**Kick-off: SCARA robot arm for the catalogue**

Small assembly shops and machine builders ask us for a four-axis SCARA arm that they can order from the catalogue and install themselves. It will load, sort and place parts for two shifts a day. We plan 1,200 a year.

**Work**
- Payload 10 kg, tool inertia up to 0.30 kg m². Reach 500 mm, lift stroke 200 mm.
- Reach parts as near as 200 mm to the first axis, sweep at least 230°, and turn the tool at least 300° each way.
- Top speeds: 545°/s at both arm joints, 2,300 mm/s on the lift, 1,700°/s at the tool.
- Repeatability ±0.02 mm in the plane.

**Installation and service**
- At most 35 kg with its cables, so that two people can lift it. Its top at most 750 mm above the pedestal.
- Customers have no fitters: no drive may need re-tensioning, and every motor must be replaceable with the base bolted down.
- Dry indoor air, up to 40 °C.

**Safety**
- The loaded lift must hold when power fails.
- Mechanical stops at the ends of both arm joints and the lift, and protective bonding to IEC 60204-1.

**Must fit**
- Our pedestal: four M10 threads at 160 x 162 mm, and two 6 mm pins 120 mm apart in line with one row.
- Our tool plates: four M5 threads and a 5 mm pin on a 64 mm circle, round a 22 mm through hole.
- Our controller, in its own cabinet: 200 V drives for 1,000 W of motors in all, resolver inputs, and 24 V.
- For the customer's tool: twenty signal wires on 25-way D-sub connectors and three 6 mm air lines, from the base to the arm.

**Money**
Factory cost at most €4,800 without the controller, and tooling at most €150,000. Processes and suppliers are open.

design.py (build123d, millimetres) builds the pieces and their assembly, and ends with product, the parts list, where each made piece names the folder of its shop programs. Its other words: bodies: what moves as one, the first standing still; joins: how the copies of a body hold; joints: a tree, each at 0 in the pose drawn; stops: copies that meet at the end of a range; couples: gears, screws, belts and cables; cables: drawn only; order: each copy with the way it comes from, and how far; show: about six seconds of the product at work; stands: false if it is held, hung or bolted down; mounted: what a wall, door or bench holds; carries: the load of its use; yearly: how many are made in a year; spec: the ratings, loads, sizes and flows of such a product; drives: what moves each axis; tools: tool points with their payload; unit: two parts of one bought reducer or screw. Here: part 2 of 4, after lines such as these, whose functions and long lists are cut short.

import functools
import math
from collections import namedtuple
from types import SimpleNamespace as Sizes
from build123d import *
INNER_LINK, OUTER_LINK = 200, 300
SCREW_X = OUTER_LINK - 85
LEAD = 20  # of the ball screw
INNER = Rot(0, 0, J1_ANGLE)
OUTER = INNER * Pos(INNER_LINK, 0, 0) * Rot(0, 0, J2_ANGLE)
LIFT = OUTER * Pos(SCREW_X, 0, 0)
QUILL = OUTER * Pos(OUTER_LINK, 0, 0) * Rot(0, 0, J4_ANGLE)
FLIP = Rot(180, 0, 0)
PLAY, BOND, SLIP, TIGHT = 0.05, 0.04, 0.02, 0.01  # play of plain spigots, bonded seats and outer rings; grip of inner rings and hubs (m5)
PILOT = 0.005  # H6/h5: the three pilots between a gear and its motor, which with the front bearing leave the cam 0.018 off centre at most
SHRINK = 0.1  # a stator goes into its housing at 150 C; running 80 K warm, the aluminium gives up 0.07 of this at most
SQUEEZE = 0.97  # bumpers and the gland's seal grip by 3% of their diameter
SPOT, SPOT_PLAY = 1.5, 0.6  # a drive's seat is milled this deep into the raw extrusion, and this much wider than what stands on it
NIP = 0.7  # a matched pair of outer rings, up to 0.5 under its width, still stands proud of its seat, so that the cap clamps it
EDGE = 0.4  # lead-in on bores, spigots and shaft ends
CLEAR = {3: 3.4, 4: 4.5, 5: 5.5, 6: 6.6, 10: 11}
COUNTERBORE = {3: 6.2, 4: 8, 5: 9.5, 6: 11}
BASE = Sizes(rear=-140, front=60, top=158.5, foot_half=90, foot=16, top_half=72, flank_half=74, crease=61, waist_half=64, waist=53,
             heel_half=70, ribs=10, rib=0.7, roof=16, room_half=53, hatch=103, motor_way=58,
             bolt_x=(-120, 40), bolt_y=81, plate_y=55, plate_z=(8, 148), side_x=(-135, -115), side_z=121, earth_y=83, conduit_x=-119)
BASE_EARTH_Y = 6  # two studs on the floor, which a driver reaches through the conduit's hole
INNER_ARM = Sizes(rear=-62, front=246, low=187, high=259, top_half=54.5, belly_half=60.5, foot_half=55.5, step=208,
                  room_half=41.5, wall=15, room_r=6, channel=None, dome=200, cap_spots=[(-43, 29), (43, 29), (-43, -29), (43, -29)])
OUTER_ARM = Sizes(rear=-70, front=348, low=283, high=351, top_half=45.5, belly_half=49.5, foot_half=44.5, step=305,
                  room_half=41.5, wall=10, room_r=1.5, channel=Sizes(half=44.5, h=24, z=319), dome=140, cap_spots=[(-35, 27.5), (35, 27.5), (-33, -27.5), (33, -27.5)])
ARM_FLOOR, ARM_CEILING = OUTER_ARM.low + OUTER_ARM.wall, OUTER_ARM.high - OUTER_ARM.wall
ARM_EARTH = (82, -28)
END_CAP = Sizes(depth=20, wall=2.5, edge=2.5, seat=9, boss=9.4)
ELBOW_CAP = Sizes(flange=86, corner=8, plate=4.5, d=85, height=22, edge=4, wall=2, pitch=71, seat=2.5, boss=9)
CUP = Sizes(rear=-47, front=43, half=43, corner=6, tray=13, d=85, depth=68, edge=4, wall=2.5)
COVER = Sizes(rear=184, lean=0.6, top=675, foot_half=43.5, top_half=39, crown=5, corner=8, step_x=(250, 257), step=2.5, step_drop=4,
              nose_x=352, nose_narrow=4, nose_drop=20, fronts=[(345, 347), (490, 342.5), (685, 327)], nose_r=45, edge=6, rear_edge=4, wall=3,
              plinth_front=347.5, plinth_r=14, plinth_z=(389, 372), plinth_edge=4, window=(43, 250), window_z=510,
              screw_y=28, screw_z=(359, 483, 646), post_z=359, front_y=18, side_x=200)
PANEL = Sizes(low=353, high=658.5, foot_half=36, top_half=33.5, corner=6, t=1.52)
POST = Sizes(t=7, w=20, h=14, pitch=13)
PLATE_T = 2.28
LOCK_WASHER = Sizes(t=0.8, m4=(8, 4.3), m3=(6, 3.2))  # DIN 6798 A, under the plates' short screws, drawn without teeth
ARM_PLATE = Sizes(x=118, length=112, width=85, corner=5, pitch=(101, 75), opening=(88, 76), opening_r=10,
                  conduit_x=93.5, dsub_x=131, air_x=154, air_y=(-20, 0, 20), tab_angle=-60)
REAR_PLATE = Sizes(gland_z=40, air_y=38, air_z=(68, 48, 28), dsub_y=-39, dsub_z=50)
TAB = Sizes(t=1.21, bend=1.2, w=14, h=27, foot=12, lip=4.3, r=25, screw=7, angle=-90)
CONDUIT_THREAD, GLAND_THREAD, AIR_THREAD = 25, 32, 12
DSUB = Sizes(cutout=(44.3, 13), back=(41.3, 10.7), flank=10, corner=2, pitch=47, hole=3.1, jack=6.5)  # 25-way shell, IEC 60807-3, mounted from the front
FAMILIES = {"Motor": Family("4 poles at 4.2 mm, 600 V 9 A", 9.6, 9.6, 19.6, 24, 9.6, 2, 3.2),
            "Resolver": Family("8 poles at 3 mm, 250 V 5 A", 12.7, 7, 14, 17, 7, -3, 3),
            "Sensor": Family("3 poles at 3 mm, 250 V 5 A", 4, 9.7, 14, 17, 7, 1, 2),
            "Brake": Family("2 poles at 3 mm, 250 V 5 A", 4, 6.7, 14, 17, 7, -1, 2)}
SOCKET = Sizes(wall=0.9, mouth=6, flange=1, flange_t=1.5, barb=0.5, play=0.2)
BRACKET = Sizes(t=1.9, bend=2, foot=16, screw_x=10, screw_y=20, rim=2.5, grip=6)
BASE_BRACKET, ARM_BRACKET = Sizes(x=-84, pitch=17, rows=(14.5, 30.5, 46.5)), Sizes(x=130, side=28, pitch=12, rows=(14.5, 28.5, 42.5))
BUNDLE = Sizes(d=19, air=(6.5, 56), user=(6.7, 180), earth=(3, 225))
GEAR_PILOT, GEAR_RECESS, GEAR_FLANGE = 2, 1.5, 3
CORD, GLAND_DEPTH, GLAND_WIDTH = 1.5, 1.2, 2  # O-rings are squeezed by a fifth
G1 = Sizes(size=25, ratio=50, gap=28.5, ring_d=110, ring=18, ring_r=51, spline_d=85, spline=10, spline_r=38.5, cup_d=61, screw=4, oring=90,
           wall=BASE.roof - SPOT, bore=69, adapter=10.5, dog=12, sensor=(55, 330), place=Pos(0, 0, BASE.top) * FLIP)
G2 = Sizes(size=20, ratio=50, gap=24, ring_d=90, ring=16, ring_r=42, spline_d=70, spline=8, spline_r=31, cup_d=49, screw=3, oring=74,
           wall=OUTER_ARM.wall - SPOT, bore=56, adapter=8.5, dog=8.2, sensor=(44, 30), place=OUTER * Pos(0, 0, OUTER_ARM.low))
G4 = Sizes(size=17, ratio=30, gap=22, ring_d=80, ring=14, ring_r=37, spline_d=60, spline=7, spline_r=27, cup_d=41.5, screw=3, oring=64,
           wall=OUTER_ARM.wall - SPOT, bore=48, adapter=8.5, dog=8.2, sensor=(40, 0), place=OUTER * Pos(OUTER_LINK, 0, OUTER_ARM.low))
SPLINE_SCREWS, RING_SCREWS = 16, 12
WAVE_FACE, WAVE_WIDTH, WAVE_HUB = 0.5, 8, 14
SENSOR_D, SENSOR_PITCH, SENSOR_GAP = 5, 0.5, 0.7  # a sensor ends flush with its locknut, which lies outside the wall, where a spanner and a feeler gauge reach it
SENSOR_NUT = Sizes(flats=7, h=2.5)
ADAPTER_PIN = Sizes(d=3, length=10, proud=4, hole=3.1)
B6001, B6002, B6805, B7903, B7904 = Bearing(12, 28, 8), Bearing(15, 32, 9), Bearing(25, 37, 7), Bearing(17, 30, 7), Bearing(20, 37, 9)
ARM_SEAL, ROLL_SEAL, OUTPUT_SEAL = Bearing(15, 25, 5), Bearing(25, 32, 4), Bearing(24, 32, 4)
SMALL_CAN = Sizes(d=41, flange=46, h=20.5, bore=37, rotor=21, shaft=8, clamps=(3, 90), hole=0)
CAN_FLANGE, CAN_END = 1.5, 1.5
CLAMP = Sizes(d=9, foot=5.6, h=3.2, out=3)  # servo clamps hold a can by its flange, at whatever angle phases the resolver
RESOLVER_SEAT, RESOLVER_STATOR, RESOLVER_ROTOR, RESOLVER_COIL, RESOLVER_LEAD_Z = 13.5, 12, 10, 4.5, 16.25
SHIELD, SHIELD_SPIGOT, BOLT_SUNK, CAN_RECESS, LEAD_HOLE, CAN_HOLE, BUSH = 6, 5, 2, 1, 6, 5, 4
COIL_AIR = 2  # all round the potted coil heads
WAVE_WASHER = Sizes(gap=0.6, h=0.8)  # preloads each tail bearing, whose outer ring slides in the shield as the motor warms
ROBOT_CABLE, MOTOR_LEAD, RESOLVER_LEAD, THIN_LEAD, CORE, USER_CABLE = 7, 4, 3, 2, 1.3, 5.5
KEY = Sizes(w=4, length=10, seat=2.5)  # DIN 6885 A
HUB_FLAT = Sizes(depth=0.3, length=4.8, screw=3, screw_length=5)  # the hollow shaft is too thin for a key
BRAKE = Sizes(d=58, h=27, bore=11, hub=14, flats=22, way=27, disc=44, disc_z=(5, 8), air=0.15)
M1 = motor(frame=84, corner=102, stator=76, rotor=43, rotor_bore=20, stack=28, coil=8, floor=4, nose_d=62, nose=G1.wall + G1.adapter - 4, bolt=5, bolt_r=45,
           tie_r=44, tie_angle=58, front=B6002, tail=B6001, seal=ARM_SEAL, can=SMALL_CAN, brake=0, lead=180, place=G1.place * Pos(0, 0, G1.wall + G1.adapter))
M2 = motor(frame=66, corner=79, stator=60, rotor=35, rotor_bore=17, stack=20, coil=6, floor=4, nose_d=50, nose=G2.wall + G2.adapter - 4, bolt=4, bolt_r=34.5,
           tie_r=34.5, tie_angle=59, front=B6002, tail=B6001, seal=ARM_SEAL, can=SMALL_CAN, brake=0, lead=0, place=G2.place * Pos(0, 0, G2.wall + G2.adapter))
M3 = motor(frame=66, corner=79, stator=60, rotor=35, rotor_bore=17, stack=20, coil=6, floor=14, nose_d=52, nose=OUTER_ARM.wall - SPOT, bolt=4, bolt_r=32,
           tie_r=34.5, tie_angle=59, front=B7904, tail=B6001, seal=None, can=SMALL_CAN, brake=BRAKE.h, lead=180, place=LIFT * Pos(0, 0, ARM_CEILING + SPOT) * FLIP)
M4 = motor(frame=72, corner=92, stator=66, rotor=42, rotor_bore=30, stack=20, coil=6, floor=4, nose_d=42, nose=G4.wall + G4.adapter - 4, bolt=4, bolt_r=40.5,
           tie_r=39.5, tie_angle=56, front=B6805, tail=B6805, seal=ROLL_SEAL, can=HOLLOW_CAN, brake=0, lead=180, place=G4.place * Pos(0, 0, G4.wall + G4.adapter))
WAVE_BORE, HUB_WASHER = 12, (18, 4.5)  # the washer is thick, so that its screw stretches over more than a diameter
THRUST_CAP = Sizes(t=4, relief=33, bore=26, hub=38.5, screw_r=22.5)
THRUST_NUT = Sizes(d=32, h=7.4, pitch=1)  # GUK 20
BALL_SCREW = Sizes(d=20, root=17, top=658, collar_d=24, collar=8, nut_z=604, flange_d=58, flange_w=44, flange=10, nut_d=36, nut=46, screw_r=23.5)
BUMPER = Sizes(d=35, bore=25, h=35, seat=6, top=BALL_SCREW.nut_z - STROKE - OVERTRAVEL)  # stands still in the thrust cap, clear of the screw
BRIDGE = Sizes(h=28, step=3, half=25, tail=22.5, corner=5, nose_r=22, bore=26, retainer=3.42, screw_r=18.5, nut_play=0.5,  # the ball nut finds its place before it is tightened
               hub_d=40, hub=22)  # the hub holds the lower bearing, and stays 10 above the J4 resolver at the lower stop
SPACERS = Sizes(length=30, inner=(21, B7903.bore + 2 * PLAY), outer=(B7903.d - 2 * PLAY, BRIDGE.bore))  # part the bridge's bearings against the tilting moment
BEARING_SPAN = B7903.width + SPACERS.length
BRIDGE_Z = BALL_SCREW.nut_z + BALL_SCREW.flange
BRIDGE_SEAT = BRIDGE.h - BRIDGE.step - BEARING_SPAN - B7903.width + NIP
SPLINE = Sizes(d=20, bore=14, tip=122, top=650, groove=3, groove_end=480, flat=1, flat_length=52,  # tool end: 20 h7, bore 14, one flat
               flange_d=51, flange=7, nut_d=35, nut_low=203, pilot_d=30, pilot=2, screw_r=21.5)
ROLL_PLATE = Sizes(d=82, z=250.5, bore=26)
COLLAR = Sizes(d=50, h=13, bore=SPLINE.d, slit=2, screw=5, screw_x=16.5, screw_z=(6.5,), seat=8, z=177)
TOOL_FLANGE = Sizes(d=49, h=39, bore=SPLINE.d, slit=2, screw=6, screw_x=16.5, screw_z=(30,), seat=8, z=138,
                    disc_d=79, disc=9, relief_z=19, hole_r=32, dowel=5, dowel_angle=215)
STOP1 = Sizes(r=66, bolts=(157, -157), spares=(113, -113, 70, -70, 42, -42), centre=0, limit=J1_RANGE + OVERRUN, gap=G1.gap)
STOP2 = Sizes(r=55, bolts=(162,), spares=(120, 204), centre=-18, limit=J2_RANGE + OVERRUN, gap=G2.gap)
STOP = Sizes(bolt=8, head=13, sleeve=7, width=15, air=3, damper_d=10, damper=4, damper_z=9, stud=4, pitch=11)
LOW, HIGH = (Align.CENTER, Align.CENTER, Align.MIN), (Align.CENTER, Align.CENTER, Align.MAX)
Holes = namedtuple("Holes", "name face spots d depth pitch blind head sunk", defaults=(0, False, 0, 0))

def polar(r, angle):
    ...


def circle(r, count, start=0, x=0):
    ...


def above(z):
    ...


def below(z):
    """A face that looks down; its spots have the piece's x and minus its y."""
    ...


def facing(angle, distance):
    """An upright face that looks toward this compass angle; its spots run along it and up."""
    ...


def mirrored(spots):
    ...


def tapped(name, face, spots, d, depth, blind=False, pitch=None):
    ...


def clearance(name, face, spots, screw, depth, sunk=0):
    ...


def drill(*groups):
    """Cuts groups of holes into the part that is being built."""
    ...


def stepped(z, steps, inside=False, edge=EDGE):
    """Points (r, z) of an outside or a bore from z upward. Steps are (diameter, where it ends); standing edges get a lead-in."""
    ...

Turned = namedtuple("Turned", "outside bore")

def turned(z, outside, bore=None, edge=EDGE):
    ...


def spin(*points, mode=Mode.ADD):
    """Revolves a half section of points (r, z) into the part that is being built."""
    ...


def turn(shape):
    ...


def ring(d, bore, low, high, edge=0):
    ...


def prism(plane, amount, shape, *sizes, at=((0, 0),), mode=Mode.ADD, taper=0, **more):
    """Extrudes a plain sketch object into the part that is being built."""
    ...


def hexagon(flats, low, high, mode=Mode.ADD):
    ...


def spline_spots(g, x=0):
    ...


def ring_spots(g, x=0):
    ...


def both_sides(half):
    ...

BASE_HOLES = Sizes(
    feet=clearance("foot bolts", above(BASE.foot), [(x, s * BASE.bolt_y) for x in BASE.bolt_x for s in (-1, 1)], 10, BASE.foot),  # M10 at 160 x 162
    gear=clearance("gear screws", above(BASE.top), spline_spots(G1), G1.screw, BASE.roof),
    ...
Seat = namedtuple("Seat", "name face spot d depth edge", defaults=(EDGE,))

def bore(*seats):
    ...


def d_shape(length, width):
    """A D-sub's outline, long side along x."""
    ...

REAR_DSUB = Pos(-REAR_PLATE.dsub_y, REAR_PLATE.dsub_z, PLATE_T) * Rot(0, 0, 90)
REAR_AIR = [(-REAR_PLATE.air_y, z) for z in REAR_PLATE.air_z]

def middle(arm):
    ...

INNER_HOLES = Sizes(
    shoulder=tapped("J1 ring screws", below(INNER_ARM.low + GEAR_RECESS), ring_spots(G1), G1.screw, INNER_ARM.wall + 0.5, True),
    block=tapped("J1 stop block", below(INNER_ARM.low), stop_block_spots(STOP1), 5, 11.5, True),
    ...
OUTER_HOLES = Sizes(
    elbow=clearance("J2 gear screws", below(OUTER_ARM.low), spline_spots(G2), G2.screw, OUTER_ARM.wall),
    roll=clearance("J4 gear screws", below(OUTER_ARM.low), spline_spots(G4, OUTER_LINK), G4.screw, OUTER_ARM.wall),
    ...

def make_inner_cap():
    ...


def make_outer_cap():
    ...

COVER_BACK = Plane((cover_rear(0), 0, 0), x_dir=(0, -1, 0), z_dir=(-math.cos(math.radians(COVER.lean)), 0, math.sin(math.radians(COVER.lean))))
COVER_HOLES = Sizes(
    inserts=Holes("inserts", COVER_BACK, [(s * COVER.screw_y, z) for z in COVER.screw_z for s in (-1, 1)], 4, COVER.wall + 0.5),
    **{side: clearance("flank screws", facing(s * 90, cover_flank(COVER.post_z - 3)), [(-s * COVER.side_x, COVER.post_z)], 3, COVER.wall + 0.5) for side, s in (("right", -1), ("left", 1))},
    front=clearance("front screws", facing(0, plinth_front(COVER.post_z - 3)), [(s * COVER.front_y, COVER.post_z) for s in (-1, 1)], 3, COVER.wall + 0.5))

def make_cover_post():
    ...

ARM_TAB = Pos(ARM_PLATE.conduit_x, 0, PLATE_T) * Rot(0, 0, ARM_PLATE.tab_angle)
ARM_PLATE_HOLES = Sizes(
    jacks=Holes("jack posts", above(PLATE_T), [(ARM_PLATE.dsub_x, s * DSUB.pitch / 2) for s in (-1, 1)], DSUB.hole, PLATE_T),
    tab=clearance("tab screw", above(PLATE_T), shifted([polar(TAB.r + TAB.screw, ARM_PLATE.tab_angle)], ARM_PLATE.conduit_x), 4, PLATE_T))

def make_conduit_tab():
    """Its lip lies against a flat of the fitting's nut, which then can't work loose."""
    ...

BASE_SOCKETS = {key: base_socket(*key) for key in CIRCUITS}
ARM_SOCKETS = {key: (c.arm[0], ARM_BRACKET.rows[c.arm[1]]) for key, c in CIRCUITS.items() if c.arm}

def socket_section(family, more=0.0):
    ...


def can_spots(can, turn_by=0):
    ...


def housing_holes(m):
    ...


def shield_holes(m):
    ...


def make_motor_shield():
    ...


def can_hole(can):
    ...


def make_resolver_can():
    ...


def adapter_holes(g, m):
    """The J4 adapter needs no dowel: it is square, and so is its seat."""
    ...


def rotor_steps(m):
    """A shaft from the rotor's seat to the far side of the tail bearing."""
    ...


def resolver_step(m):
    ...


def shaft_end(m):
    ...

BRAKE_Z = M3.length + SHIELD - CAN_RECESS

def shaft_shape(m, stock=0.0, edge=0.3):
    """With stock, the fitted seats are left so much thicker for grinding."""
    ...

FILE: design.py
def key_seat(m):
    """The shaft's diameter at its key, and the key's middle."""
    return (BRAKE.bore, BRAKE_Z + 2 + BRAKE.hub / 2) if m is M3 else (WAVE_BORE, m.wave_z - WAVE_HUB / 2 + 0.25)


FLAT_R, FLAT_Z = OUTPUT_SEAL.bore / 2 - HUB_FLAT.depth, M4.wave_z - (WAVE_HUB + WAVE_WIDTH) / 2


def shaft_holes(m):
    return [tapped("retaining screw", below(shaft_end(m)), [(0, 0)], 4, 9, True)] if m in (M1, M2) else []


def cut_key_seat(m):
    d, z = key_seat(m)
    prism(facing(0, d / 2 - KEY.seat), d, SlotOverall, KEY.length + PLAY, KEY.w, rotation=90, at=[(0, z)], mode=Mode.SUBTRACT)


def shaft(m):
    with BuildPart() as body:
        turn(shaft_shape(m))
        if m is M4:
            prism(facing(0, FLAT_R), 1, Rectangle, OUTPUT_SEAL.bore, HUB_FLAT.length, at=[(0, FLAT_Z)], mode=Mode.SUBTRACT)
        else:
            cut_key_seat(m)
        drill(*shaft_holes(m))
    return body.part


def make_j1_shaft():
    return shaft(M1)


def make_j2_shaft():
    return shaft(M2)


def make_j4_shaft():
    return shaft(M4)


WASHER_SHAPE = Turned(stepped(0, [HUB_WASHER], edge=0.3), stepped(0, [(CLEAR[4], HUB_WASHER[1])], True, 0))


def make_hub_washer():
    with BuildPart() as washer:
        turn(WASHER_SHAPE)
    return washer.part


LIFT_FLANGE = ARM_CEILING + SPOT  # the height of the J3 motor's flange
BUMPER_SEAT = BUMPER.top - BUMPER.h - LIFT_FLANGE + M3.front_z
THRUST_CAP_SHAPE = turned(0, [(M3.nose_d - 0.5, THRUST_CAP.t), (THRUST_CAP.hub, BUMPER_SEAT + BUMPER.seat)],
                          [(THRUST_CAP.relief, 1.5), (THRUST_CAP.bore, BUMPER_SEAT), (round(SQUEEZE * BUMPER.d), BUMPER_SEAT + BUMPER.seat)])
THRUST_CAP_HOLES = clearance("screws", above(THRUST_CAP.t), circle(THRUST_CAP.screw_r, 4), 3, THRUST_CAP.t)


def make_thrust_cap():
    """Clamps the outer rings of the screw's bearings, and holds the lower bumper."""
    with BuildPart() as cap:
        turn(THRUST_CAP_SHAPE)
        drill(THRUST_CAP_HOLES)
    return cap.part


def dog_floor(g):
    return g.gap - g.ring - SENSOR_NUT.h - SENSOR_GAP - g.screw


def dog_shape(g):
    """A post under one ring screw; its top and the screw's head pass the home sensor as one face."""
    height = dog_floor(g) + g.screw
    return Turned(stepped(0, [(g.dog, height)], edge=0.2), stepped(0, [(CLEAR[g.screw], dog_floor(g)), (COUNTERBORE[g.screw], height)], True, 0))


def make_j1_home_dog():
    with BuildPart() as dog:
        turn(dog_shape(G1))
    return dog.part


def make_home_dog():
    with BuildPart() as dog:
        turn(dog_shape(G2))
    return dog.part


# ================================================================ head
def clamp_holes(c):
    """Screws across a collar's slit: counterbored on one side, tapped on the other."""
    spots = [(c.screw_x, z) for z in c.screw_z]
    return [clearance("clamp screws", facing(-90, c.d / 2), spots, c.screw, c.d / 2, c.d / 2 - c.seat), tapped("clamp threads", facing(-90, 0), spots, c.screw, c.d / 2)]


def slit(c, low=0):
    with Locations((0, 0, low)):
        Box(c.d, c.slit, c.h, align=(Align.MIN, Align.CENTER, Align.MIN), mode=Mode.SUBTRACT)


def collar_shape(c):
    return turned(0, [(c.d, c.h)], [(c.bore, c.h)])


def collar(c):
    with BuildPart() as body:
        turn(collar_shape(c))
        slit(c)
        drill(*clamp_holes(c))
    return body.part


def make_stop_collar():
    return collar(COLLAR)


FLANGE_SHAPE = turned(0, [(TOOL_FLANGE.disc_d, TOOL_FLANGE.disc), (TOOL_FLANGE.d, TOOL_FLANGE.h)], [(TOOL_FLANGE.bore, TOOL_FLANGE.h)], 0.8)
FLANGE_HOLES = Sizes(
    tool=clearance("tool screws", below(0), circle(TOOL_FLANGE.hole_r, 4), 5, TOOL_FLANGE.disc),
    dowel=Holes("tool dowel", below(0), mirrored([polar(TOOL_FLANGE.hole_r, TOOL_FLANGE.dowel_angle)]), TOOL_FLANGE.dowel, TOOL_FLANGE.disc),
    flat=tapped("set screw", facing(180, TOOL_FLANGE.d / 2), [(0, TOOL_FLANGE.screw_z[0])], 6, (TOOL_FLANGE.d - TOOL_FLANGE.bore) / 2 + 1))


def make_tool_flange():
    """A half slit frees the hub's jaws from the disc; a set screw clocks it on the shaft's flat."""
    f = TOOL_FLANGE
    with BuildPart() as flange:
        turn(FLANGE_SHAPE)
        slit(f, f.relief_z)
        with Locations((0, 0, f.relief_z)):
            Box(f.d, f.d, f.slit, align=(Align.MIN, Align.CENTER, Align.MIN), mode=Mode.SUBTRACT)
        drill(*clamp_holes(f), *vars(FLANGE_HOLES).values())
    return flange.part


ROLL_FLOOR = OUTER_ARM.low - G4.gap - GEAR_RECESS - ROLL_PLATE.z
ROLL_PLATE_SHAPE = turned(0, [(ROLL_PLATE.d, ROLL_FLOOR + GEAR_RECESS)], [(SPLINE.pilot_d, SPLINE.pilot), (ROLL_PLATE.bore, ROLL_FLOOR - OUTPUT_SEAL.width),
                                                                         (OUTPUT_SEAL.d, ROLL_FLOOR), (G4.ring_d, ROLL_FLOOR + GEAR_RECESS)], 0.3)
ROLL_PLATE_HOLES = Sizes(ring=tapped("ring screws", above(ROLL_FLOOR), ring_spots(G4), G4.screw, ROLL_FLOOR),
                         nut=tapped("spline nut", below(0), circle(SPLINE.screw_r, 4, 45), 4, 6.1, True))  # blind, since the grease lies above them


def make_roll_plate():
    with BuildPart() as plate:
        turn(ROLL_PLATE_SHAPE)
        drill(*vars(ROLL_PLATE_HOLES).values())
    return plate.part


SPAN = OUTER_LINK - SCREW_X
BALL_NUT_SPOTS = [polar(BALL_SCREW.screw_r, a) for a in (60, 120, 240, 300)]
BRIDGE_LOW_TOP = BRIDGE.h - BRIDGE.step
BRIDGE_SEATS = [Seat("ball nut bore", above(BRIDGE.h), (0, 0), BALL_SCREW.nut_d + BRIDGE.nut_play, BRIDGE.h),
                Seat("bearing seat", above(BRIDGE_LOW_TOP), (SPAN, 0), B7903.d, BRIDGE_LOW_TOP - BRIDGE_SEAT),
                Seat("shaft way", above(BRIDGE_SEAT), (SPAN, 0), BRIDGE.bore, BRIDGE_SEAT + BRIDGE.hub, 0)]
BRIDGE_HOLES = Sizes(nut=clearance("ball nut screws", above(BRIDGE.h), BALL_NUT_SPOTS, 4, BRIDGE.h),
                     retainer=tapped("retainer", above(BRIDGE_LOW_TOP), circle(BRIDGE.screw_r, 4, 45, SPAN), 3, 8, True))


def bridge_outline():
    b = BRIDGE
    with BuildSketch() as outline:
        with Locations(((SPAN + b.nose_r - b.tail) / 2, 0)):
            Rectangle(SPAN + b.nose_r + b.tail, 2 * b.half)
        fillet(outline.vertices().group_by(Axis.X)[-1], b.nose_r - 4)
        fillet(outline.vertices().group_by(Axis.X)[0], b.corner)
    return outline.sketch


def make_bridge():
    with BuildPart() as bridge:
        extrude(bridge_outline(), BRIDGE.h)
        prism(below(0), BRIDGE.hub, Circle, BRIDGE.hub_d / 2, at=[(SPAN, 0)])
        with Locations((SPAN / 2, 0, BRIDGE_LOW_TOP)):
            Box(2 * SPAN, 3 * BRIDGE.half, BRIDGE.step, align=(Align.MIN, Align.CENTER, Align.MIN), mode=Mode.SUBTRACT)
        bore(*BRIDGE_SEATS)
        drill(*vars(BRIDGE_HOLES).values())
    return bridge.part


def spacer_shape(d, hole, stock=0.0):
    """With stock, each end is left so much longer for grinding."""
    return turned(-stock, [(d, SPACERS.length + stock)], [(hole, SPACERS.length + stock)], 0.3 + stock)


def make_inner_spacer():
    """Ground to length together with the outer one, so that the matched bearings keep their preload."""
    with BuildPart() as spacer:
        turn(spacer_shape(*SPACERS.inner))
    return spacer.part


def make_outer_spacer():
    with BuildPart() as spacer:
        turn(spacer_shape(*SPACERS.outer))
    return spacer.part


def make_bridge_retainer():
    """It bears on the outer rings alone, clear of the bridge, and ends flush with the bridge's nose."""
    with BuildPart() as retainer:
        with BuildSketch():
            RectangleRounded(2 * BRIDGE.nose_r, 2 * BRIDGE.nose_r, BRIDGE.nose_r - 4)
            Circle(BRIDGE.bore / 2, mode=Mode.SUBTRACT)
            with PolarLocations(BRIDGE.screw_r, 4, 45):
                Circle(CLEAR[3] / 2, mode=Mode.SUBTRACT)
        extrude(amount=BRIDGE.retainer)
    return retainer.part


# ================================================================ stops
def stop_half_angle(stop):
    """Half of the block's sector, so that its damper meets the stop bolt at the limit."""
    return stop.bolts[0] - stop.centre - stop.limit - math.degrees(math.asin((STOP.head / 2 + STOP.damper) / stop.r))


def stop_outline(stop):
    half = stop_half_angle(stop)
    with BuildSketch() as outline:
        with BuildLine():
            arcs = [ThreePointArc(polar(r, -half), (r, 0), polar(r, half)) for r in (stop.r - STOP.width / 2, stop.r + STOP.width / 2)]
            for end in (0, 1):
                Line(arcs[0] @ end, arcs[1] @ end)
        make_face()
        fillet(outline.vertices(), 1)
    return outline.sketch


def stop_holes(stop):
    half = stop_half_angle(stop)
    return [clearance("screws", below(0), [(stop.r, s * STOP.pitch / 2) for s in (-1, 1)], 5, stop.gap - STOP.air, 5.5),
            *[tapped("damper", facing(s * (half + 90), 0), [(-s * stop.r, STOP.damper_z)], 4, STOP.stud + 1.2, True) for s in (-1, 1)]]


def stop_block(stop):
    with BuildPart() as block:
        extrude(stop_outline(stop), stop.gap - STOP.air)
        drill(*stop_holes(stop))
    return block.part


def make_j1_stop_block():
    return stop_block(STOP1)


def make_j2_stop_block():
    return stop_block(STOP2)


# ================================================================ bought: strain wave gears, hat type
# Teeth, balls, rollers and the units' own seals aren't drawn
def gear_levels(g):
    """Along a gear: the back of the circular spline, the flexspline's flange, its face, and the middle of the rollers."""
    face = -g.gap - GEAR_RECESS
    return GEAR_PILOT - g.spline, face + GEAR_FLANGE, face, (g.ring - g.gap + face + GEAR_FLANGE) / 2


def make_circular_spline(g):
    back = gear_levels(g)[0]
    with BuildPart() as spline:
        ring(g.spline_d - PILOT, g.cup_d + 0.2, back, GEAR_PILOT, 0.3)
        drill(clearance("screws", above(GEAR_PILOT), spline_spots(g), g.screw, g.spline))
    return spline.part


def gear_threads(g):
    return tapped("screws", above(gear_levels(g)[0]), spline_spots(g), g.screw, 2.5 * g.screw)


def make_roller_ring_inner(g):
    """The crossed roller bearing's inner ring, with the row of rollers."""
    back, flange, _, mid = gear_levels(g)
    r, roller = g.spline_d / 2, g.size / 8
    with BuildPart() as inner:
        spin((g.cup_d / 2 + 1.5, flange + 0.8), (r, flange + 0.8), (r, mid - roller), (r + roller, mid), (r, mid + roller), (r, back), (g.cup_d / 2 + 1.5, back))
        drill(gear_threads(g))
    return inner.part


def make_roller_ring_outer(g):
    _, flange, _, mid = gear_levels(g)
    r, roller, top = g.spline_d / 2 + 0.05, g.size / 8, g.ring - g.gap
    with BuildPart() as outer:
        spin((r, flange), (g.ring_d / 2 - PLAY, flange), (g.ring_d / 2 - PLAY, top - EDGE), (g.ring_d / 2 - PLAY - EDGE, top), (r, top), (r, mid + roller), (r + roller, mid), (r, mid - roller))
        drill(clearance("screws", above(top), ring_spots(g), g.screw, top - flange))
    return outer.part


def make_flexspline(g):
    _, flange, face, _ = gear_levels(g)
    r, hub, skin = g.cup_d / 2, g.spline_d / 2 + 0.5, 0.5
    with BuildPart() as hat:
        spin((r - skin, WAVE_FACE), (r, WAVE_FACE), (r, face + 1 + skin), (hub, face + 1 + skin), (hub, flange), (g.ring_d / 2 - PLAY, flange), (g.ring_d / 2 - PLAY, face),
             (hub, face), (hub, face + 1), (r - skin, face + 1))
        groove = (g.oring + CORD) / 2
        spin((groove - 1, face), (groove + 1, face), (groove + 1, face + GLAND_DEPTH), (groove - 1, face + GLAND_DEPTH), mode=Mode.SUBTRACT)
        drill(clearance("screws", above(flange), ring_spots(g), g.screw, GEAR_FLANGE))
    return hat.part


WAVE_HUB_WALL = 5
HUB_THREAD = tapped("set screw", facing(0, OUTPUT_SEAL.bore / 2 + WAVE_HUB_WALL), [(0, WAVE_FACE - (WAVE_HUB + WAVE_WIDTH) / 2)], HUB_FLAT.screw, WAVE_HUB_WALL + 0.5)

def make_wave_generator(g):
    """The cam in its thin ball bearing, on a hub. On J1 and J2 an Oldham coupling between hub and cam lets the cam centre itself."""
    r, hole = g.cup_d / 2 - 0.55, OUTPUT_SEAL.bore if g is G4 else WAVE_BORE
    with BuildPart() as wave:
        turn(turned(WAVE_FACE - WAVE_HUB, [(hole + 2 * WAVE_HUB_WALL, WAVE_FACE - WAVE_WIDTH), (2 * r, WAVE_FACE)], [(hole, WAVE_FACE)], 0.3))
        for z in (WAVE_FACE - 1.5, WAVE_FACE - WAVE_WIDTH):
            spin((r - 4, z), (r - 1, z), (r - 1, z + 1.5), (r - 4, z + 1.5), mode=Mode.SUBTRACT)
        if g is G4:
            drill(HUB_THREAD)
        else:
            keyway(hole)
    return wave.part


def keyway(bore_d):
    Box(bore_d / 2 + KEY.w - KEY.seat + 0.3, KEY.w, 100, align=(Align.MIN, Align.CENTER, Align.CENTER), mode=Mode.SUBTRACT)


# ================================================================ bought: motor parts
def make_stator(m):
    """The laminated stack with the heads of its coils, which are potted in epoxy."""
    low, high, hole, heads = m.stack_low, m.stack_high, m.rotor + 1, m.stator - 3 - 2 * COIL_AIR
    with BuildPart() as stator:
        turn(Turned(stepped(low - m.coil, [(heads, low), (m.stator + SHRINK, high), (heads, high + m.coil)], edge=0.8),
                    stepped(low - m.coil, [(hole + 3, low), (hole, high), (hole + 3, high + m.coil)], True, 0.8)))
    return stator.part


def make_rotor(m):
    """A hub with ten magnets."""
    with BuildPart() as rotor:
        with BuildSketch(above(m.stack_low)):
            Circle(m.rotor / 2)
            with PolarLocations(m.rotor / 2, 10):
                Rectangle(5, 1.5, mode=Mode.SUBTRACT)
            Circle(m.rotor_bore / 2, mode=Mode.SUBTRACT)
        extrude(amount=m.stack)
    return rotor.part


def make_resolver_stator(can):
    """The stack, and behind it the coil head from which the lead starts."""
    with BuildPart() as stator:
        turn(turned(RESOLVER_SEAT - RESOLVER_STATOR, [(can.bore - BOND, RESOLVER_SEAT), (can.bore - 7, RESOLVER_SEAT + RESOLVER_COIL)], [(can.rotor + 1, RESOLVER_SEAT + RESOLVER_COIL)]))
    return stator.part


def make_servo_clamp():
    """Its foot stands on the shield, and its rim on the can's flange."""
    with BuildPart() as clamp:
        turn(turned(0, [(CLAMP.foot, CAN_FLANGE), (CLAMP.d, CLAMP.h)], [(CLEAR[3], CLAMP.h)], 0.1))
    return clamp.part


def make_dowel():
    with BuildPart() as dowel:
        turn(turned(0, [(ADAPTER_PIN.d, ADAPTER_PIN.length)], edge=0.3))
    return dowel.part


def make_ring(d, hole, width, edge=0.3):
    with BuildPart() as body:
        ring(d, hole, 0, width, edge)
    return body.part


def raceway(b):
    return b.bore + 0.32 * (b.d - b.bore)


def ball_row(b, play=0.0, mode=Mode.ADD):
    """The balls, whose groove in the inner ring locates the outer one, are drawn as one ring"""
    r = (b.d - b.bore) / 8
    with Locations((0, 0, b.width / 2)):
        Torus(raceway(b) / 2 + 0.7 * r, r + play, mode=mode)


def make_inner_race(b):
    with BuildPart() as race:
        ring(raceway(b), b.bore, 0, b.width)
        ball_row(b, TIGHT, Mode.SUBTRACT)
    return race.part


def make_outer_race(b):
    with BuildPart() as race:
        turn(Turned(stepped(0, [(b.d, b.width)], edge=0.3), stepped(0, [(raceway(b) + 0.6, b.width)], True, 0)))
        ball_row(b)
    return race.part


def make_wave_washer(b, room=0):  # its waves are drawn as a flat ring, 0.2 thicker than its gap, which it presses open
    return make_ring(b.d - 0.5, b.d - 7, WAVE_WASHER.h + room, 0)


def make_insert():
    with BuildPart() as insert:
        ring(4, 3, -COVER.wall, 0)
    return insert.part


def make_lip_seal(s):
    r, rim, w = s.bore / 2, s.d / 2 + 0.1, s.width
    with BuildPart() as seal:
        spin((r + 0.8, 0), (r - 0.3, 0.8), (r + 0.6, w), (rim, w), (rim, 0), (rim - 1, 0), (rim - 1, w - 1), (r + 1.6, w - 1), (r + 1.6, 0))
    return seal.part


def make_oring(hole):
    with BuildPart() as oring:
        Torus((hole + CORD) / 2, CORD / 2)
    return oring.part


def make_key():
    with BuildPart() as key:
        prism(Plane.YZ, KEY.w, SlotOverall, KEY.length, KEY.w, rotation=90)
    return key.part


BRAKE_HOLES = clearance("screws", above(BRAKE.h + CAN_RECESS), can_spots(SMALL_CAN), 3, BRAKE.h)
BRAKE_THREADS = tapped("clamp screws", above(BRAKE.h + CAN_RECESS), can_spots(SMALL_CAN, 60), 3, 7)


def make_brake_body():
    """Pressure plate, armature and magnet body, with the room of the disc between the first two. It lifts off over the resolver's rotor."""
    b = BRAKE
    with BuildPart() as body:
        turn(turned(0.2, [(SMALL_CAN.d - PLAY, CAN_RECESS), (b.d, b.h + CAN_RECESS)],
                    [(b.way, b.disc_z[0] - b.air), (b.disc + 1, b.disc_z[1] + b.air), (b.way, b.h), (SMALL_CAN.d, b.h + CAN_RECESS)], 0.3))
        drill(BRAKE_HOLES, BRAKE_THREADS)
    return body.part


def make_brake_disc():
    """It slides on the hub's hexagon, so that the springs press it on both faces."""
    with BuildPart() as disc:
        turn(turned(BRAKE.disc_z[0], [(BRAKE.disc, BRAKE.disc_z[1])], edge=0.3))
        hexagon(BRAKE.flats + 0.1, *BRAKE.disc_z, Mode.SUBTRACT)
    return disc.part


def make_brake_hub():
    with BuildPart() as hub:
        hexagon(BRAKE.flats, 2, 2 + BRAKE.hub)
        Cylinder(BRAKE.bore / 2, BRAKE.h, align=LOW, mode=Mode.SUBTRACT)
        keyway(BRAKE.bore)
    return hub.part


def make_locknut(nut, bearing):
    """Its nose bears on the inner ring only."""
    with BuildPart() as body:
        turn(turned(0, [(raceway(bearing), 1), (nut.d, nut.h)], [(bearing.bore, nut.h)], 0.2))
        with PolarLocations(nut.d / 2, 4):
            Box(3, 4, nut.h, align=LOW, mode=Mode.SUBTRACT)
    return body.part


SENSOR_LENGTH = 25


def make_home_sensor():
    with BuildPart() as sensor:
        turn(turned(0, [(SENSOR_D, SENSOR_LENGTH - 4), (SENSOR_D - 1, SENSOR_LENGTH)], edge=0.3))
    return sensor.part


# ================================================================ bought: screw and spline
THRUST_NUT_Z = M3.front_z + 2 * M3.front.width
THRUST_THREAD = (THRUST_NUT_Z - 2, THRUST_NUT_Z + THRUST_NUT.h + 1)


def make_ball_screw():
    """In the J3 motor's frame. The screw is that motor's shaft: behind its collar come the thrust pair and its locknut, rotor, tail bearing, brake and resolver."""
    # The right-handed, four-start ball track is drawn as plain grooves
    s, m = BALL_SCREW, M3
    start, collar_z = LIFT_FLANGE - s.top, m.front_z - s.collar
    with BuildPart() as screw:
        turn(turned(start, [(s.d, collar_z), (s.collar_d, m.front_z), (m.front.bore + TIGHT, THRUST_THREAD[0]), (m.front.bore, THRUST_THREAD[1]), (m.rotor_bore + 1.5, m.stack_low),
                            *rotor_steps(m), (BRAKE.bore + TIGHT, m.resolver_z), resolver_step(m)], edge=0.3))
        with BuildSketch(Plane.XZ) as tracks:
            with Locations(*[(s.d / 2 + 0.3, LIFT_FLANGE - z) for z in range(BUMPER.top - 10, s.top - 2, LEAD // 4)]):
                RegularPolygon((s.d - s.root) / 2 + 0.3, 4)
        revolve(tracks.sketch, Axis.Z, mode=Mode.SUBTRACT)
        cut_key_seat(m)
    return screw.part


BALL_NUT_THREADS = tapped("screws", above(BALL_SCREW.flange), BALL_NUT_SPOTS, 4, BALL_SCREW.flange)


def make_ball_nut():
    s = BALL_SCREW
    with BuildPart() as nut:
        turn(turned(0, [(s.flange_d, s.flange), (s.nut_d - PLAY, s.nut)], [(s.d + 0.06, s.nut)]))
        Box(s.flange_w, s.flange_d, s.nut, align=LOW, mode=Mode.INTERSECT)
        drill(BALL_NUT_THREADS)
    return nut.part


SPLINE_SHOULDER = BRIDGE_Z + BRIDGE_SEAT
SPLINE_THREAD = SPLINE_SHOULDER + BEARING_SPAN + B7903.width


def make_spline_shaft():
    s = SPLINE
    with BuildPart() as shaft:
        turn(turned(s.tip, [(s.d - TIGHT, SPLINE_SHOULDER), (B7903.bore + TIGHT, SPLINE_THREAD - 0.5), (B7903.bore, s.top)], [(s.bore, s.top)]))
        prism(above(s.tip), s.groove_end - s.tip, Circle, s.groove / 2, at=circle(s.d / 2 + 0.3, 4, 45), mode=Mode.SUBTRACT)
        with Locations((s.flat - s.d / 2, 0, s.tip)):
            Box(s.d, s.d, s.flat_length, align=(Align.MAX, Align.CENTER, Align.MIN), mode=Mode.SUBTRACT)
    return shaft.part


def make_spline_nut():
    """Its four rows of balls run in the shaft's grooves."""
    s, face = SPLINE, ROLL_PLATE.z
    with BuildPart() as nut:
        turn(turned(s.nut_low, [(s.nut_d, face - s.flange), (s.flange_d, face), (s.pilot_d - PLAY, face + s.pilot - 0.2)], [(s.d + 0.05, face + s.pilot - 0.2)]))
        prism(above(s.nut_low + 3), face - s.nut_low - 6, Circle, s.groove / 2 - SLIP, at=circle(s.d / 2 + 0.3, 4, 45))
        drill(clearance("screws", above(face), ROLL_PLATE_HOLES.nut.spots, 4, s.flange))
    return nut.part


def make_damper():
    with BuildPart() as damper:
        turn(turned(-STOP.stud, [(4, 0), (STOP.damper_d, STOP.damper)], edge=0.8))
    return damper.part


# ================================================================ bought: fittings and connectors
FITTING_SEAT, FITTING_TOP, CONDUIT_D, CONDUIT_BORE = 34, 53, 24, 21
GRIP = Sizes(d=27, z=(16, 30))


def make_conduit_fitting():
    with BuildPart() as fitting:
        hexagon(2 * (TAB.r - TAB.lip) - 0.4, 15, 40)
        spin((0, 15), (20, 15), (22.5, 17), (22.5, 32), (14, 40), (0, 40), mode=Mode.INTERSECT)
        prism(above(15), 25, Circle, 0.45, at=[spot for k in (-1, 0, 1) for spot in circle(22.5, 6, 30 + 3.5 * k)], mode=Mode.SUBTRACT)
        turn(turned(-10, [(CONDUIT_THREAD, 0), (43, 6), (38, 8), (43, 13), (36, 16), (28, FITTING_TOP)], edge=0.8))
        spin((0, -10), *stepped(-10, [(CONDUIT_BORE, GRIP.z[0]), (GRIP.d, GRIP.z[1]), (CONDUIT_BORE, FITTING_SEAT - 1), (CONDUIT_D + 0.2, FITTING_TOP)], True, 0.5), (0, FITTING_TOP), mode=Mode.SUBTRACT)
    return fitting.part


def make_harness_grip():
    """The fitting's slit insert, which the cap nut closes on the taped bundle: pull and twist end here, and not at the crimps."""
    with BuildPart() as grip:
        ring(GRIP.d, BUNDLE.d, *GRIP.z)
        with Locations((0, 0, GRIP.z[0])):
            Box(GRIP.d, 0.3, GRIP.z[1] - GRIP.z[0], align=(Align.MAX, Align.CENTER, Align.MIN), mode=Mode.SUBTRACT)
    return grip.part


GLAND_TOP, GLAND_IN, GLAND_BORE, GLAND_RING = 50, 11, 25, 7.8


def make_gland():
    with BuildPart() as gland:
        hexagon(42, 12, 42)
        spin((0, 12), (21, 12), (23, 14), (23, 33), (21, 38), (15, 42), (0, 42), mode=Mode.INTERSECT)
        hexagon(41, 0, 6)
        turn(turned(-GLAND_IN, [(GLAND_THREAD, 0), (38, 13), (30, GLAND_TOP)], edge=0.8))
        Cylinder(GLAND_BORE / 2, 3 * GLAND_TOP, mode=Mode.SUBTRACT)
    return gland.part


def make_gland_seal():
    """Grips the six controller cables. Each is laid in through a slit, after its plugs have passed the gland."""
    with BuildPart() as seal:
        prism(above(GLAND_TOP - 1), -14, Circle, GLAND_BORE / SQUEEZE / 2)
        prism(above(GLAND_TOP - 1), -14, Circle, ROBOT_CABLE / 2, at=circle(GLAND_RING, 6), mode=Mode.SUBTRACT)
        with PolarLocations(GLAND_BORE / 2, 6):
            Box(ROBOT_CABLE, 0.2, GLAND_TOP, align=LOW, mode=Mode.SUBTRACT)
    return seal.part


def make_panel_nut(thread, flats, height):
    with BuildPart() as nut:
        hexagon(flats, -height, 0)
        Cylinder(thread / 2, height, align=HIGH, mode=Mode.SUBTRACT)
    return nut.part


AIR_IN, AIR_OUT, AIR_TUBE = 11, 13, 6


def make_air_fitting():
    with BuildPart() as fitting:
        hexagon(14, 0, 4)
        turn(turned(-AIR_IN, [(AIR_THREAD, 4), (AIR_THREAD - 0.5, AIR_OUT)]))
        Cylinder(AIR_TUBE / 2 + 0.05, 3 * AIR_OUT, mode=Mode.SUBTRACT)
        with Locations((0, 0, AIR_OUT)):
            Cylinder(4, 3, align=HIGH, mode=Mode.SUBTRACT)
    return fitting.part


def make_release_ring():
    with BuildPart() as release:
        turn(turned(AIR_OUT - 3, [(8, AIR_OUT + 1), (AIR_THREAD, AIR_OUT + 3)], [(AIR_TUBE + 0.1, AIR_OUT + 3)], 0.3))
    return release.part


def make_air_plug():
    """A blanking plug for a push-in fitting, with a flat grip."""
    with BuildPart() as plug:
        turn(turned(3, [(AIR_TUBE + 0.15, AIR_OUT + 9), (8, AIR_OUT + 11)]))
        prism(above(AIR_OUT + 11), 12, RectangleRounded, 8, 3, 1)
    return plug.part


DSUB_FLANGE, DSUB_SHELL, DSUB_BACK, HOOD_TOP = 1, (38.5, 8, 2.5), 8, 50


def make_dsub_socket():
    with BuildPart() as socket:
        prism(Plane.XY, DSUB_FLANGE, RectangleRounded, 53, 12.6, 1)
        extrude(d_shape(*DSUB.back), -DSUB_BACK)
        prism(above(DSUB_FLANGE), 6, RectangleRounded, *DSUB_SHELL)
        drill(Holes("jack posts", above(DSUB_FLANGE), [(s * DSUB.pitch / 2, 0) for s in (-1, 1)], DSUB.hole, DSUB_FLANGE))
    return socket.part


def make_jack_post():
    with BuildPart() as post:
        hexagon(4.5, 0, 5)
        Cylinder(1.5, DSUB.jack, align=HIGH)
    return post.part


def make_dsub_hood():
    """Two half shells with a seam between them, and a lock screw in each ear."""
    ears, heads = ([(s * x, 0) for s in (-1, 1)] for x in (DSUB.pitch / 2, DSUB.pitch / 2 + 1.7))
    with BuildPart() as hood:
        prism(above(DSUB_FLANGE), HOOD_TOP - DSUB_FLANGE, Rectangle, 44, 18)
        fillet(hood.edges().group_by(Axis.Z)[-1].filter_by(Axis.Y), 7)
        fillet(hood.edges().filter_by(lambda e: abs(e.center().Y) > 8 and e.center().Z > 2), 2)
        prism(above(DSUB_FLANGE), 23, RectangleRounded, 57, 12, 2)
        prism(above(DSUB_FLANGE), 6, RectangleRounded, *DSUB_SHELL, mode=Mode.SUBTRACT)
        prism(above(DSUB_FLANGE), 6, Circle, 2.8, at=ears, mode=Mode.SUBTRACT)
        prism(above(DSUB_FLANGE + 23), 2.4, Circle, 2.8, at=heads)
        prism(above(DSUB_FLANGE + 24.2), 2, Rectangle, 0.8, 6, at=heads, mode=Mode.SUBTRACT)
        prism(above(HOOD_TOP), -6, Circle, 4.5, mode=Mode.SUBTRACT)
        with BuildSketch(Plane.XZ) as seam:
            with Locations((0, DSUB_FLANGE)):
                Rectangle(60, HOOD_TOP, align=(Align.CENTER, Align.MIN))
                Rectangle(56, 22.5, align=(Align.CENTER, Align.MIN), mode=Mode.SUBTRACT)
            with Locations(*[(x, DSUB_FLANGE + 24) for x, _ in heads]):
                Rectangle(6, 4, mode=Mode.SUBTRACT)
            with Locations((0, HOOD_TOP - 0.5)):
                RectangleRounded(43, 40, 6.5, align=(Align.CENTER, Align.MAX), mode=Mode.SUBTRACT)
        extrude(seam.sketch, 0.2, both=True, mode=Mode.SUBTRACT)
    return hood.part


def plug_body(family, length, mode=Mode.ADD):
    """A plug from its tip, with the rib that keys it. Contacts and latch aren't drawn"""
    f = FAMILIES[family]
    tip = Plane.YZ.offset(SOCKET.mouth - f.depth)
    prism(tip, length, Rectangle, f.w, f.h, mode=mode)
    prism(tip, length, Rectangle, 1.2, 1, at=[(f.key, f.h / 2)], mode=mode)


def make_plug(family):
    with BuildPart() as plug:
        plug_body(family, FAMILIES[family].plug)
    return plug.part


def make_socket(family):
    """The bracket lies between its flange and the barbs of its two spring ears; its mouth looks along +x."""
    w, h = socket_section(family)
    with BuildPart() as socket:
        prism(Plane.YZ.offset(SOCKET.mouth), -FAMILIES[family].socket, Rectangle, w, h)
        prism(Plane.YZ.offset(-BRACKET.t), -SOCKET.flange_t, Rectangle, *socket_section(family, SOCKET.flange))
        with BuildSketch() as barbs:
            reach = w / 2 + SOCKET.play / 2 + SOCKET.barb
            Polygon((0, -reach), (4, -w / 2), (4, w / 2), (0, reach), align=None)
        extrude(barbs.sketch, h / 4, both=True)
        plug_body(family, FAMILIES[family].depth, Mode.SUBTRACT)
    return socket.part


EARTH_WASHER = 0.8
TERMINAL, MOTOR_TERMINAL = Sizes(d=8, hole=4.3, t=0.8, length=14, barrel=3.6), Sizes(d=6, hole=3.2, t=0.8, length=11, barrel=3)


def make_ring_terminal(t):
    with BuildPart() as terminal:
        prism(Plane.XY, t.t, Circle, t.d / 2)
        prism(Plane.XY, t.t, Rectangle, t.d, t.barrel / 2, at=[(t.d / 2 + 1, 0)])
        prism(facing(0, t.length), t.d - t.length, Circle, t.barrel / 2, at=[(0, t.barrel / 2 + 0.1)])
        prism(Plane.XY, t.t, Circle, t.hole / 2, mode=Mode.SUBTRACT)
    return terminal.part


FLOOR_PLUG, FERRITE = (26, 45, 20), (20, 34)


def make_controller_plug():
    """A multipin plug in its hood; the cable enters at the origin."""
    width, length, height = FLOOR_PLUG
    with BuildPart() as plug:
        with BuildSketch():
            Polygon(*both_sides([(6, 0), (width / 2, -12), (width / 2, 8 - length)]), align=None)
        extrude(amount=height / 2, both=True)
        fillet(plug.edges(), 2)
        with Locations((0, 4 - length, 0)):
            Box(width - 6, 8, height / 2)
    return plug.part


def make_ferrite():
    d, length = FERRITE
    with BuildPart() as ferrite:
        prism(Plane.XZ, length, RectangleRounded, d, d, 7)
        chamfer(ferrite.edges().filter_by(Plane.XZ), 1.5)
        prism(Plane.XZ, length, Circle, 3.6, mode=Mode.SUBTRACT)
    return ferrite.part


# ================================================================ bought: screws
HEADS = {("ISO4762", 3): (5.5, 3, 2.5), ("ISO4762", 4): (7, 4, 3), ("ISO4762", 5): (8.5, 5, 4), ("ISO4762", 6): (10, 6, 5), ("ISO4762", 8): (13, 8, 6),
         ("ISO7045", 3): (5.6, 2.4, 3), ("ISO7045", 4): (8, 3.1, 4.4), ("ISO4026", 3): (0, 0, 1.5), ("ISO4026", 6): (0, 0, 3), ("ISO4026", 8): (0, 0, 4)}


@functools.cache
def make_screw(standard, d, length):
    head, high, drive = HEADS[standard, d]
    tip = [(0, -length), (0.38 * d, -length), (d / 2, 0.12 * d - length), (d / 2, 0)]
    with BuildPart() as screw:
        if standard == "ISO7045":
            spin(*tip, (head / 2, 0), (head / 2, 0.45 * high), (0.3 * head, high), (0, high))
            with Locations(*[Pos(0, 0, high) * Rot(0, 0, a) for a in (0, 90)]):
                Box(drive, 0.2 * d, 0.6 * high, align=HIGH, mode=Mode.SUBTRACT)
        else:
            spin(*tip, *([(head / 2, 0), (head / 2, 0.9 * high), (0.45 * head, high)] if head else []), (0, high))
            hexagon(drive, high - (0.55 * high or 0.4 * d), high, Mode.SUBTRACT)
    return screw.part


def make_nut(d, flats, high, insert=0):
    """A hexagon nut, with the collar of its nylon insert if it has one."""
    r, edge = flats / 2, 0.06 * flats
    with BuildPart() as nut:
        prism(Plane.XY, high, RegularPolygon, r, 6, major_radius=False)
        spin((0, 0), (r, 0), (1.16 * r, edge), (1.16 * r, high - edge), (r, high), (0, high), mode=Mode.INTERSECT)
        if insert:
            spin((0, high), (0.94 * r, high), (0.94 * r, high + insert / 2), (0.8 * r, high + insert), (0, high + insert))
        Cylinder(d / 2, high + insert, align=LOW, mode=Mode.SUBTRACT)
    return nut.part


# ================================================================ where things go
def seats(frame, holes, lift=0.0):
    """Where the screws of a group of holes bear; lift is the thickness of what they hold."""
    return [frame * holes.face.location * Pos(u, v, lift - holes.sunk) for u, v in holes.spots]


def dog_hole(g):
    return round(g.sensor[1] * RING_SCREWS / 360)


def cap_place(frame, arm, end):
    return frame * facing(0 if end > 0 else 180, arm.front if end > 0 else -arm.rear).location * Pos(0, middle(arm))


WORLD = Location()
FRONT_PLATE_AT, REAR_PLATE_AT = facing(0, BASE.front).location, facing(180, -BASE.rear).location
ARM_PLATE_AT = OUTER * Pos(0, 0, OUTER_ARM.high)
GEARS, MOTORS = {1: G1, 2: G2, 4: G4}, {1: M1, 2: M2, 3: M3, 4: M4}
GEAR_AT = {1: INNER * G1.place, 2: INNER * Pos(INNER_LINK, 0, OUTER_ARM.low), 4: QUILL * Pos(0, 0, OUTER_ARM.low)}  # the output's side
ROLL_PLATE_AT, BRIDGE_AT = QUILL * Pos(0, 0, ROLL_PLATE.z), LIFT * Pos(0, 0, BRIDGE_Z)
COLLAR_AT, FLANGE_AT = QUILL * Pos(0, 0, COLLAR.z), QUILL * Pos(0, 0, TOOL_FLANGE.z)
THRUST_CAP_AT = M3.place * Pos(0, 0, M3.front_z) * FLIP
CUP_AT = LIFT * Pos(0, 0, OUTER_ARM.low) * FLIP
STOP_AT = {1: INNER * Pos(0, 0, BASE.top + STOP.air), 2: OUTER * Rot(0, 0, STOP2.centre) * Pos(0, 0, INNER_ARM.high + STOP.air)}
DAMPERS_AT = {j: [at for holes in stop_holes(stop)[1:] for at in seats(STOP_AT[j], holes)] for j, stop in ((1, STOP1), (2, STOP2))}
STOP_BOLTS_AT = [*seats(WORLD, BASE_HOLES.stops), *seats(INNER, INNER_HOLES.stop)]
FITTING_AT = [Pos(BASE.conduit_x, 0, BASE.top) * Rot(0, 0, TAB.angle), ARM_PLATE_AT * ARM_TAB]
AIR_AT = [*[REAR_PLATE_AT * Pos(u, v, PLATE_T) for u, v in REAR_AIR], *[ARM_PLATE_AT * Pos(ARM_PLATE.air_x, y, PLATE_T) for y in ARM_PLATE.air_y]]
DSUB_AT = [REAR_PLATE_AT * REAR_DSUB, ARM_PLATE_AT * Pos(ARM_PLATE.dsub_x, 0, PLATE_T) * Rot(0, 0, 90)]
GLAND_AT = REAR_PLATE_AT * Pos(0, REAR_PLATE.gland_z, PLATE_T)
BOND_AT = [*[Pos(BASE.conduit_x, s * BASE_EARTH_Y, BASE.foot) * Rot(0, 0, s * 90) for s in (-1, 1)], OUTER * Pos(*ARM_EARTH, ARM_FLOOR) * Rot(0, 0, 90)]
MOTOR_BOND_AT = {j: seats(m.place, housing_holes(m)[-2])[0] * Rot(0, 0, 90) for j, m in MOTORS.items()}
SENSOR_AT = {j: g.place * Rot(0, 0, g.sensor[1]) * Pos(g.sensor[0], 0, -SENSOR_NUT.h) for j, g in GEARS.items()}
BRACKET_AT = {"base": Pos(BASE_BRACKET.x, 0, BASE.foot) * Rot(0, 0, 180), "outer arm": OUTER * Pos(ARM_BRACKET.x, 0, ARM_FLOOR)}
# Every pair of connectors, by body, axis and family.
CONNECTORS = {(body, *key): BRACKET_AT[body] * Pos(0, *spot) for body, sockets in (("base", BASE_SOCKETS), ("outer arm", ARM_SOCKETS)) for key, spot in sockets.items()}
PANEL_AT = OUTER * COVER_BACK.location
FAN = (4, 2, 5, 3, 1, 0, -1)  # the places of the six controller cables and the user's on the floor, counted from the base outward
FLOOR_PLUGS_AT = [Pos(-250, -60, FLOOR_PLUG[2] / 2) * Rot(0, 0, 45 - 13 * k) * Pos(0, -130, 0) for k in FAN]


def connectors(family):
    return [key for key in CONNECTORS if key[2] == family]


def output_seats(j, dog=False):
    """A gear's ring screws, or the one among them that holds the home dog."""
    g = GEARS[j]
    return [GEAR_AT[j] * Pos(u, v, g.ring - g.gap) for k, (u, v) in enumerate(ring_spots(g)) if (k == dog_hole(g)) == dog]


def key_place(m):
    d, z = key_seat(m)
    return m.place * Pos(d / 2 - KEY.seat, 0, z)


def tail_place(m, z):
    """Shield, brake and can are turned so that all leads of a motor leave on one side."""
    return m.place * Pos(0, 0, z) * Rot(0, 0, m.lead)


def can_place(m):
    return tail_place(m, m.can_z)


MOTOR_BUSH_AT = {j: seats(m.place, housing_holes(m)[-1], -BUSH - 0.2)[0] for j, m in MOTORS.items()}
CAN_BUSH_AT = {j: seats(can_place(m), can_hole(m.can), -BUSH - 0.2)[0] for j, m in MOTORS.items()}
CLAMPS_AT = {j: [can_place(m) * Pos(u, v, CAN_RECESS) for u, v in can_spots(m.can, 60 if m.brake else 0)] for j, m in MOTORS.items()}
Screws = namedtuple("Screws", "standard d length body places")
CAP, PAN, SET = "ISO4762", "ISO7045", "ISO4026"
# Socket screws are of class 12.9. Screws that touch only metal are set with threadlocker, those of the gears crosswise: M3 at 2 N m, M4 at 5.
# The screws of the ABS mouldings go in dry, locked by a nylon patch.
SCREWS = {
    "J1 ring screw": Screws(CAP, 4, 30, "inner arm", output_seats(1)),
    "J2 ring screw": Screws(CAP, 3, 25, "inner arm", output_seats(2)),
    "J4 ring screw": Screws(CAP, 3, 20, "roll output", output_seats(4)),
    **{f"J{j} dog screw": Screws(CAP, GEARS[j].screw, length, body, [output_seats(j, True)[0] * Pos(0, 0, dog_floor(GEARS[j]))])
       for j, length, body in ((1, 35, "inner arm"), (2, 25, "inner arm"), (4, 25, "roll output"))},
    "J1 gear screw": Screws(CAP, 4, 35, "base", seats(G1.place, adapter_holes(G1, M1)[0])),
    "J2 gear screw": Screws(CAP, 3, 25, "outer arm", seats(G2.place, adapter_holes(G2, M2)[0])),
    "J4 gear screw": Screws(CAP, 3, 25, "outer arm", seats(G4.place, adapter_holes(G4, M4)[0])),
    "J1 motor bolt": Screws(CAP, 5, 70, "base", seats(M1.place * Pos(0, 0, M1.length), shield_holes(M1)[0])),
    "J2 motor bolt": Screws(CAP, 4, 55, "outer arm", seats(M2.place * Pos(0, 0, M2.length), shield_holes(M2)[0])),

    "J3 motor bolt": Screws(CAP, 4, 16, "outer arm", seats(OUTER, OUTER_HOLES.lift)),
    "J4 motor bolt": Screws(CAP, 4, 55, "outer arm", seats(M4.place * Pos(0, 0, M4.length), shield_holes(M4)[0])),
    **{f"J{j} shield screw": Screws(CAP, 3, 12, "base" if j == 1 else "outer arm", seats(m.place * Pos(0, 0, m.length), shield_holes(m)[1])) for j, m in MOTORS.items()},
    **{f"J{j} can screw": Screws(CAP, 3, 8, "base" if j == 1 else "outer arm", [at * Pos(0, 0, CLAMP.h) for at in CLAMPS_AT[j]]) for j in MOTORS},
    **{f"J{j} earth screw": Screws(PAN, 3, 5, "base" if j == 1 else "outer arm", [at * Pos(0, 0, EARTH_WASHER + MOTOR_TERMINAL.t)]) for j, at in MOTOR_BOND_AT.items()},
    "Brake screw": Screws(CAP, 3, 35, "outer arm", seats(tail_place(M3, BRAKE_Z), BRAKE_HOLES)),
    **{f"J{j} hub screw": Screws(CAP, 4, 12, f"J{j} rotor", seats(MOTORS[j].place, shaft_holes(MOTORS[j])[0], HUB_WASHER[1] + 0.5)) for j in (1, 2)},
    "J4 hub screw": Screws(SET, HUB_FLAT.screw, HUB_FLAT.screw_length, "J4 rotor", seats(G4.place, HUB_THREAD, HUB_FLAT.screw_length - WAVE_HUB_WALL - HUB_FLAT.depth)),
    "Thrust cap screw": Screws(CAP, 3, 10, "outer arm", seats(THRUST_CAP_AT, THRUST_CAP_HOLES)),
    "Ball nut screw": Screws(CAP, 4, 35, "bridge", seats(BRIDGE_AT, BRIDGE_HOLES.nut)),
    "Retainer screw": Screws(CAP, 3, 10, "bridge", seats(BRIDGE_AT, BRIDGE_HOLES.retainer, NIP + BRIDGE.retainer)),  # crosswise, at 0.8 N m
    "Spline nut screw": Screws(CAP, 4, 12, "roll output", seats(ROLL_PLATE_AT, ROLL_PLATE_HOLES.nut, SPLINE.flange)),
    "Collar screw": Screws(CAP, COLLAR.screw, 25, "quill", seats(COLLAR_AT, clamp_holes(COLLAR)[0])),
    "Flange screw": Screws(CAP, TOOL_FLANGE.screw, 20, "quill", seats(FLANGE_AT, clamp_holes(TOOL_FLANGE)[0])),
    "Flange set screw": Screws(SET, 6, 12, "quill", seats(FLANGE_AT, FLANGE_HOLES.flat, 12 + SPLINE.d / 2 - SPLINE.flat - TOOL_FLANGE.d / 2)),
    "J1 block screw": Screws(CAP, 5, 30, "inner arm", seats(STOP_AT[1], stop_holes(STOP1)[0])),
    "J2 block screw": Screws(CAP, 5, 25, "outer arm", seats(STOP_AT[2], stop_holes(STOP2)[0])),
    "J1 stop bolt": Screws(CAP, STOP.bolt, 20, "base", seats(WORLD, BASE_HOLES.stops, STOP.sleeve)),
    "J2 stop bolt": Screws(CAP, STOP.bolt, 20, "inner arm", seats(INNER, INNER_HOLES.stop, STOP.sleeve)),
    "Base blanking screw": Screws(SET, STOP.bolt, 8, "base", seats(WORLD, BASE_HOLES.spares)),
    "Arm blanking screw": Screws(SET, STOP.bolt, 6, "inner arm", [*seats(INNER, INNER_HOLES.spares), *seats(INNER, INNER_HOLES.plugged)]),
    "Base bracket screw": Screws(CAP, 3, 10, "base", seats(WORLD, BASE_HOLES.bracket)),
    "Arm bracket screw": Screws(CAP, 3, 10, "outer arm", seats(OUTER, OUTER_HOLES.bracket)),
    "Front plate screw": Screws(PAN, 4, 10, "base", seats(WORLD, BASE_HOLES.front, PLATE_T + LOCK_WASHER.t)),
    "Rear plate screw": Screws(PAN, 4, 10, "base", seats(WORLD, BASE_HOLES.rear, PLATE_T + LOCK_WASHER.t)),
    "Earth screw": Screws(PAN, 4, 8, "base", seats(WORLD, BASE_HOLES.earth, EARTH_WASHER)),
    "Base bonding screw": Screws(PAN, 4, 8, "base", [at * Pos(0, 0, EARTH_WASHER + TERMINAL.t) for at in BOND_AT[:2]]),
    "Arm bonding screw": Screws(PAN, 4, 8, "outer arm", [BOND_AT[2] * Pos(0, 0, EARTH_WASHER + TERMINAL.t)]),
    "Base tab screw": Screws(PAN, 4, 8, "base", seats(WORLD, BASE_HOLES.tab, TAB.t)),
    "Arm tab screw": Screws(PAN, 4, 10, "outer arm", seats(ARM_PLATE_AT, ARM_PLATE_HOLES.tab, TAB.t)),
    "Inner cap screw": Screws(CAP, 3, 16, "inner arm", [*seats(INNER, INNER_HOLES.front, END_CAP.seat), *seats(INNER, INNER_HOLES.rear, END_CAP.seat)]),
    "Outer cap screw": Screws(CAP, 3, 16, "outer arm", [*seats(OUTER, OUTER_HOLES.front, END_CAP.seat), *seats(OUTER, OUTER_HOLES.rear, END_CAP.seat)]),
    "Elbow cap screw": Screws(PAN, 3, 8, "outer arm", seats(OUTER, OUTER_HOLES.cap, ELBOW_CAP.seat)),
    "Cup screw": Screws(CAP, 3, 8, "outer arm", seats(OUTER, OUTER_HOLES.cup, CUP.wall)),
    "Connector plate screw": Screws(PAN, 3, 8, "outer arm", seats(OUTER, OUTER_HOLES.plate, PLATE_T + LOCK_WASHER.t)),
    "Post screw": Screws(CAP, 3, 20, "outer arm", seats(OUTER, OUTER_HOLES.posts, POST.h)),
    "Panel screw": Screws(PAN, 3, 5, "outer arm", seats(OUTER, COVER_HOLES.inserts, PANEL.t)),
    "Cover screw": Screws(PAN, 3, 8, "outer arm", [at for holes in (COVER_HOLES.right, COVER_HOLES.left, COVER_HOLES.front) for at in seats(OUTER, holes)]),
}


def screws(name):
    s = SCREWS[name]
    return [place * make_screw(s.standard, s.d, s.length) for place in s.places]


def up(place, z):
    return place * Pos(0, 0, z)


def lock_washers(name, d, hole):
    washer = make_ring(d, hole, LOCK_WASHER.t, 0)
    return [up(place, -LOCK_WASHER.t) * washer for place in SCREWS[name].places]


if __name__ == "__main__":
    inner_cap, outer_cap, tab, post = make_inner_cap(), make_outer_cap(), make_conduit_tab(), make_cover_post()
    motor_shield, can, washer, dog = make_motor_shield(), make_resolver_can(), make_hub_washer(), make_home_dog()
    stator, rotor, key, sensor, damper = make_stator(M2), make_rotor(M2), make_key(), make_home_sensor(), make_damper()
    resolver_stator, resolver_rotor = make_resolver_stator(SMALL_CAN), make_ring(SMALL_CAN.rotor, SMALL_CAN.shaft, RESOLVER_ROTOR)
    inner_race, outer_race = ({b: make(b) for b in (B6001, B6002, B6805, B7903, B7904)} for make in (make_inner_race, make_outer_race))
    shaft_seal, sleeve = make_lip_seal(ARM_SEAL), make_ring(STOP.head, STOP.bolt + 0.2, STOP.sleeve)
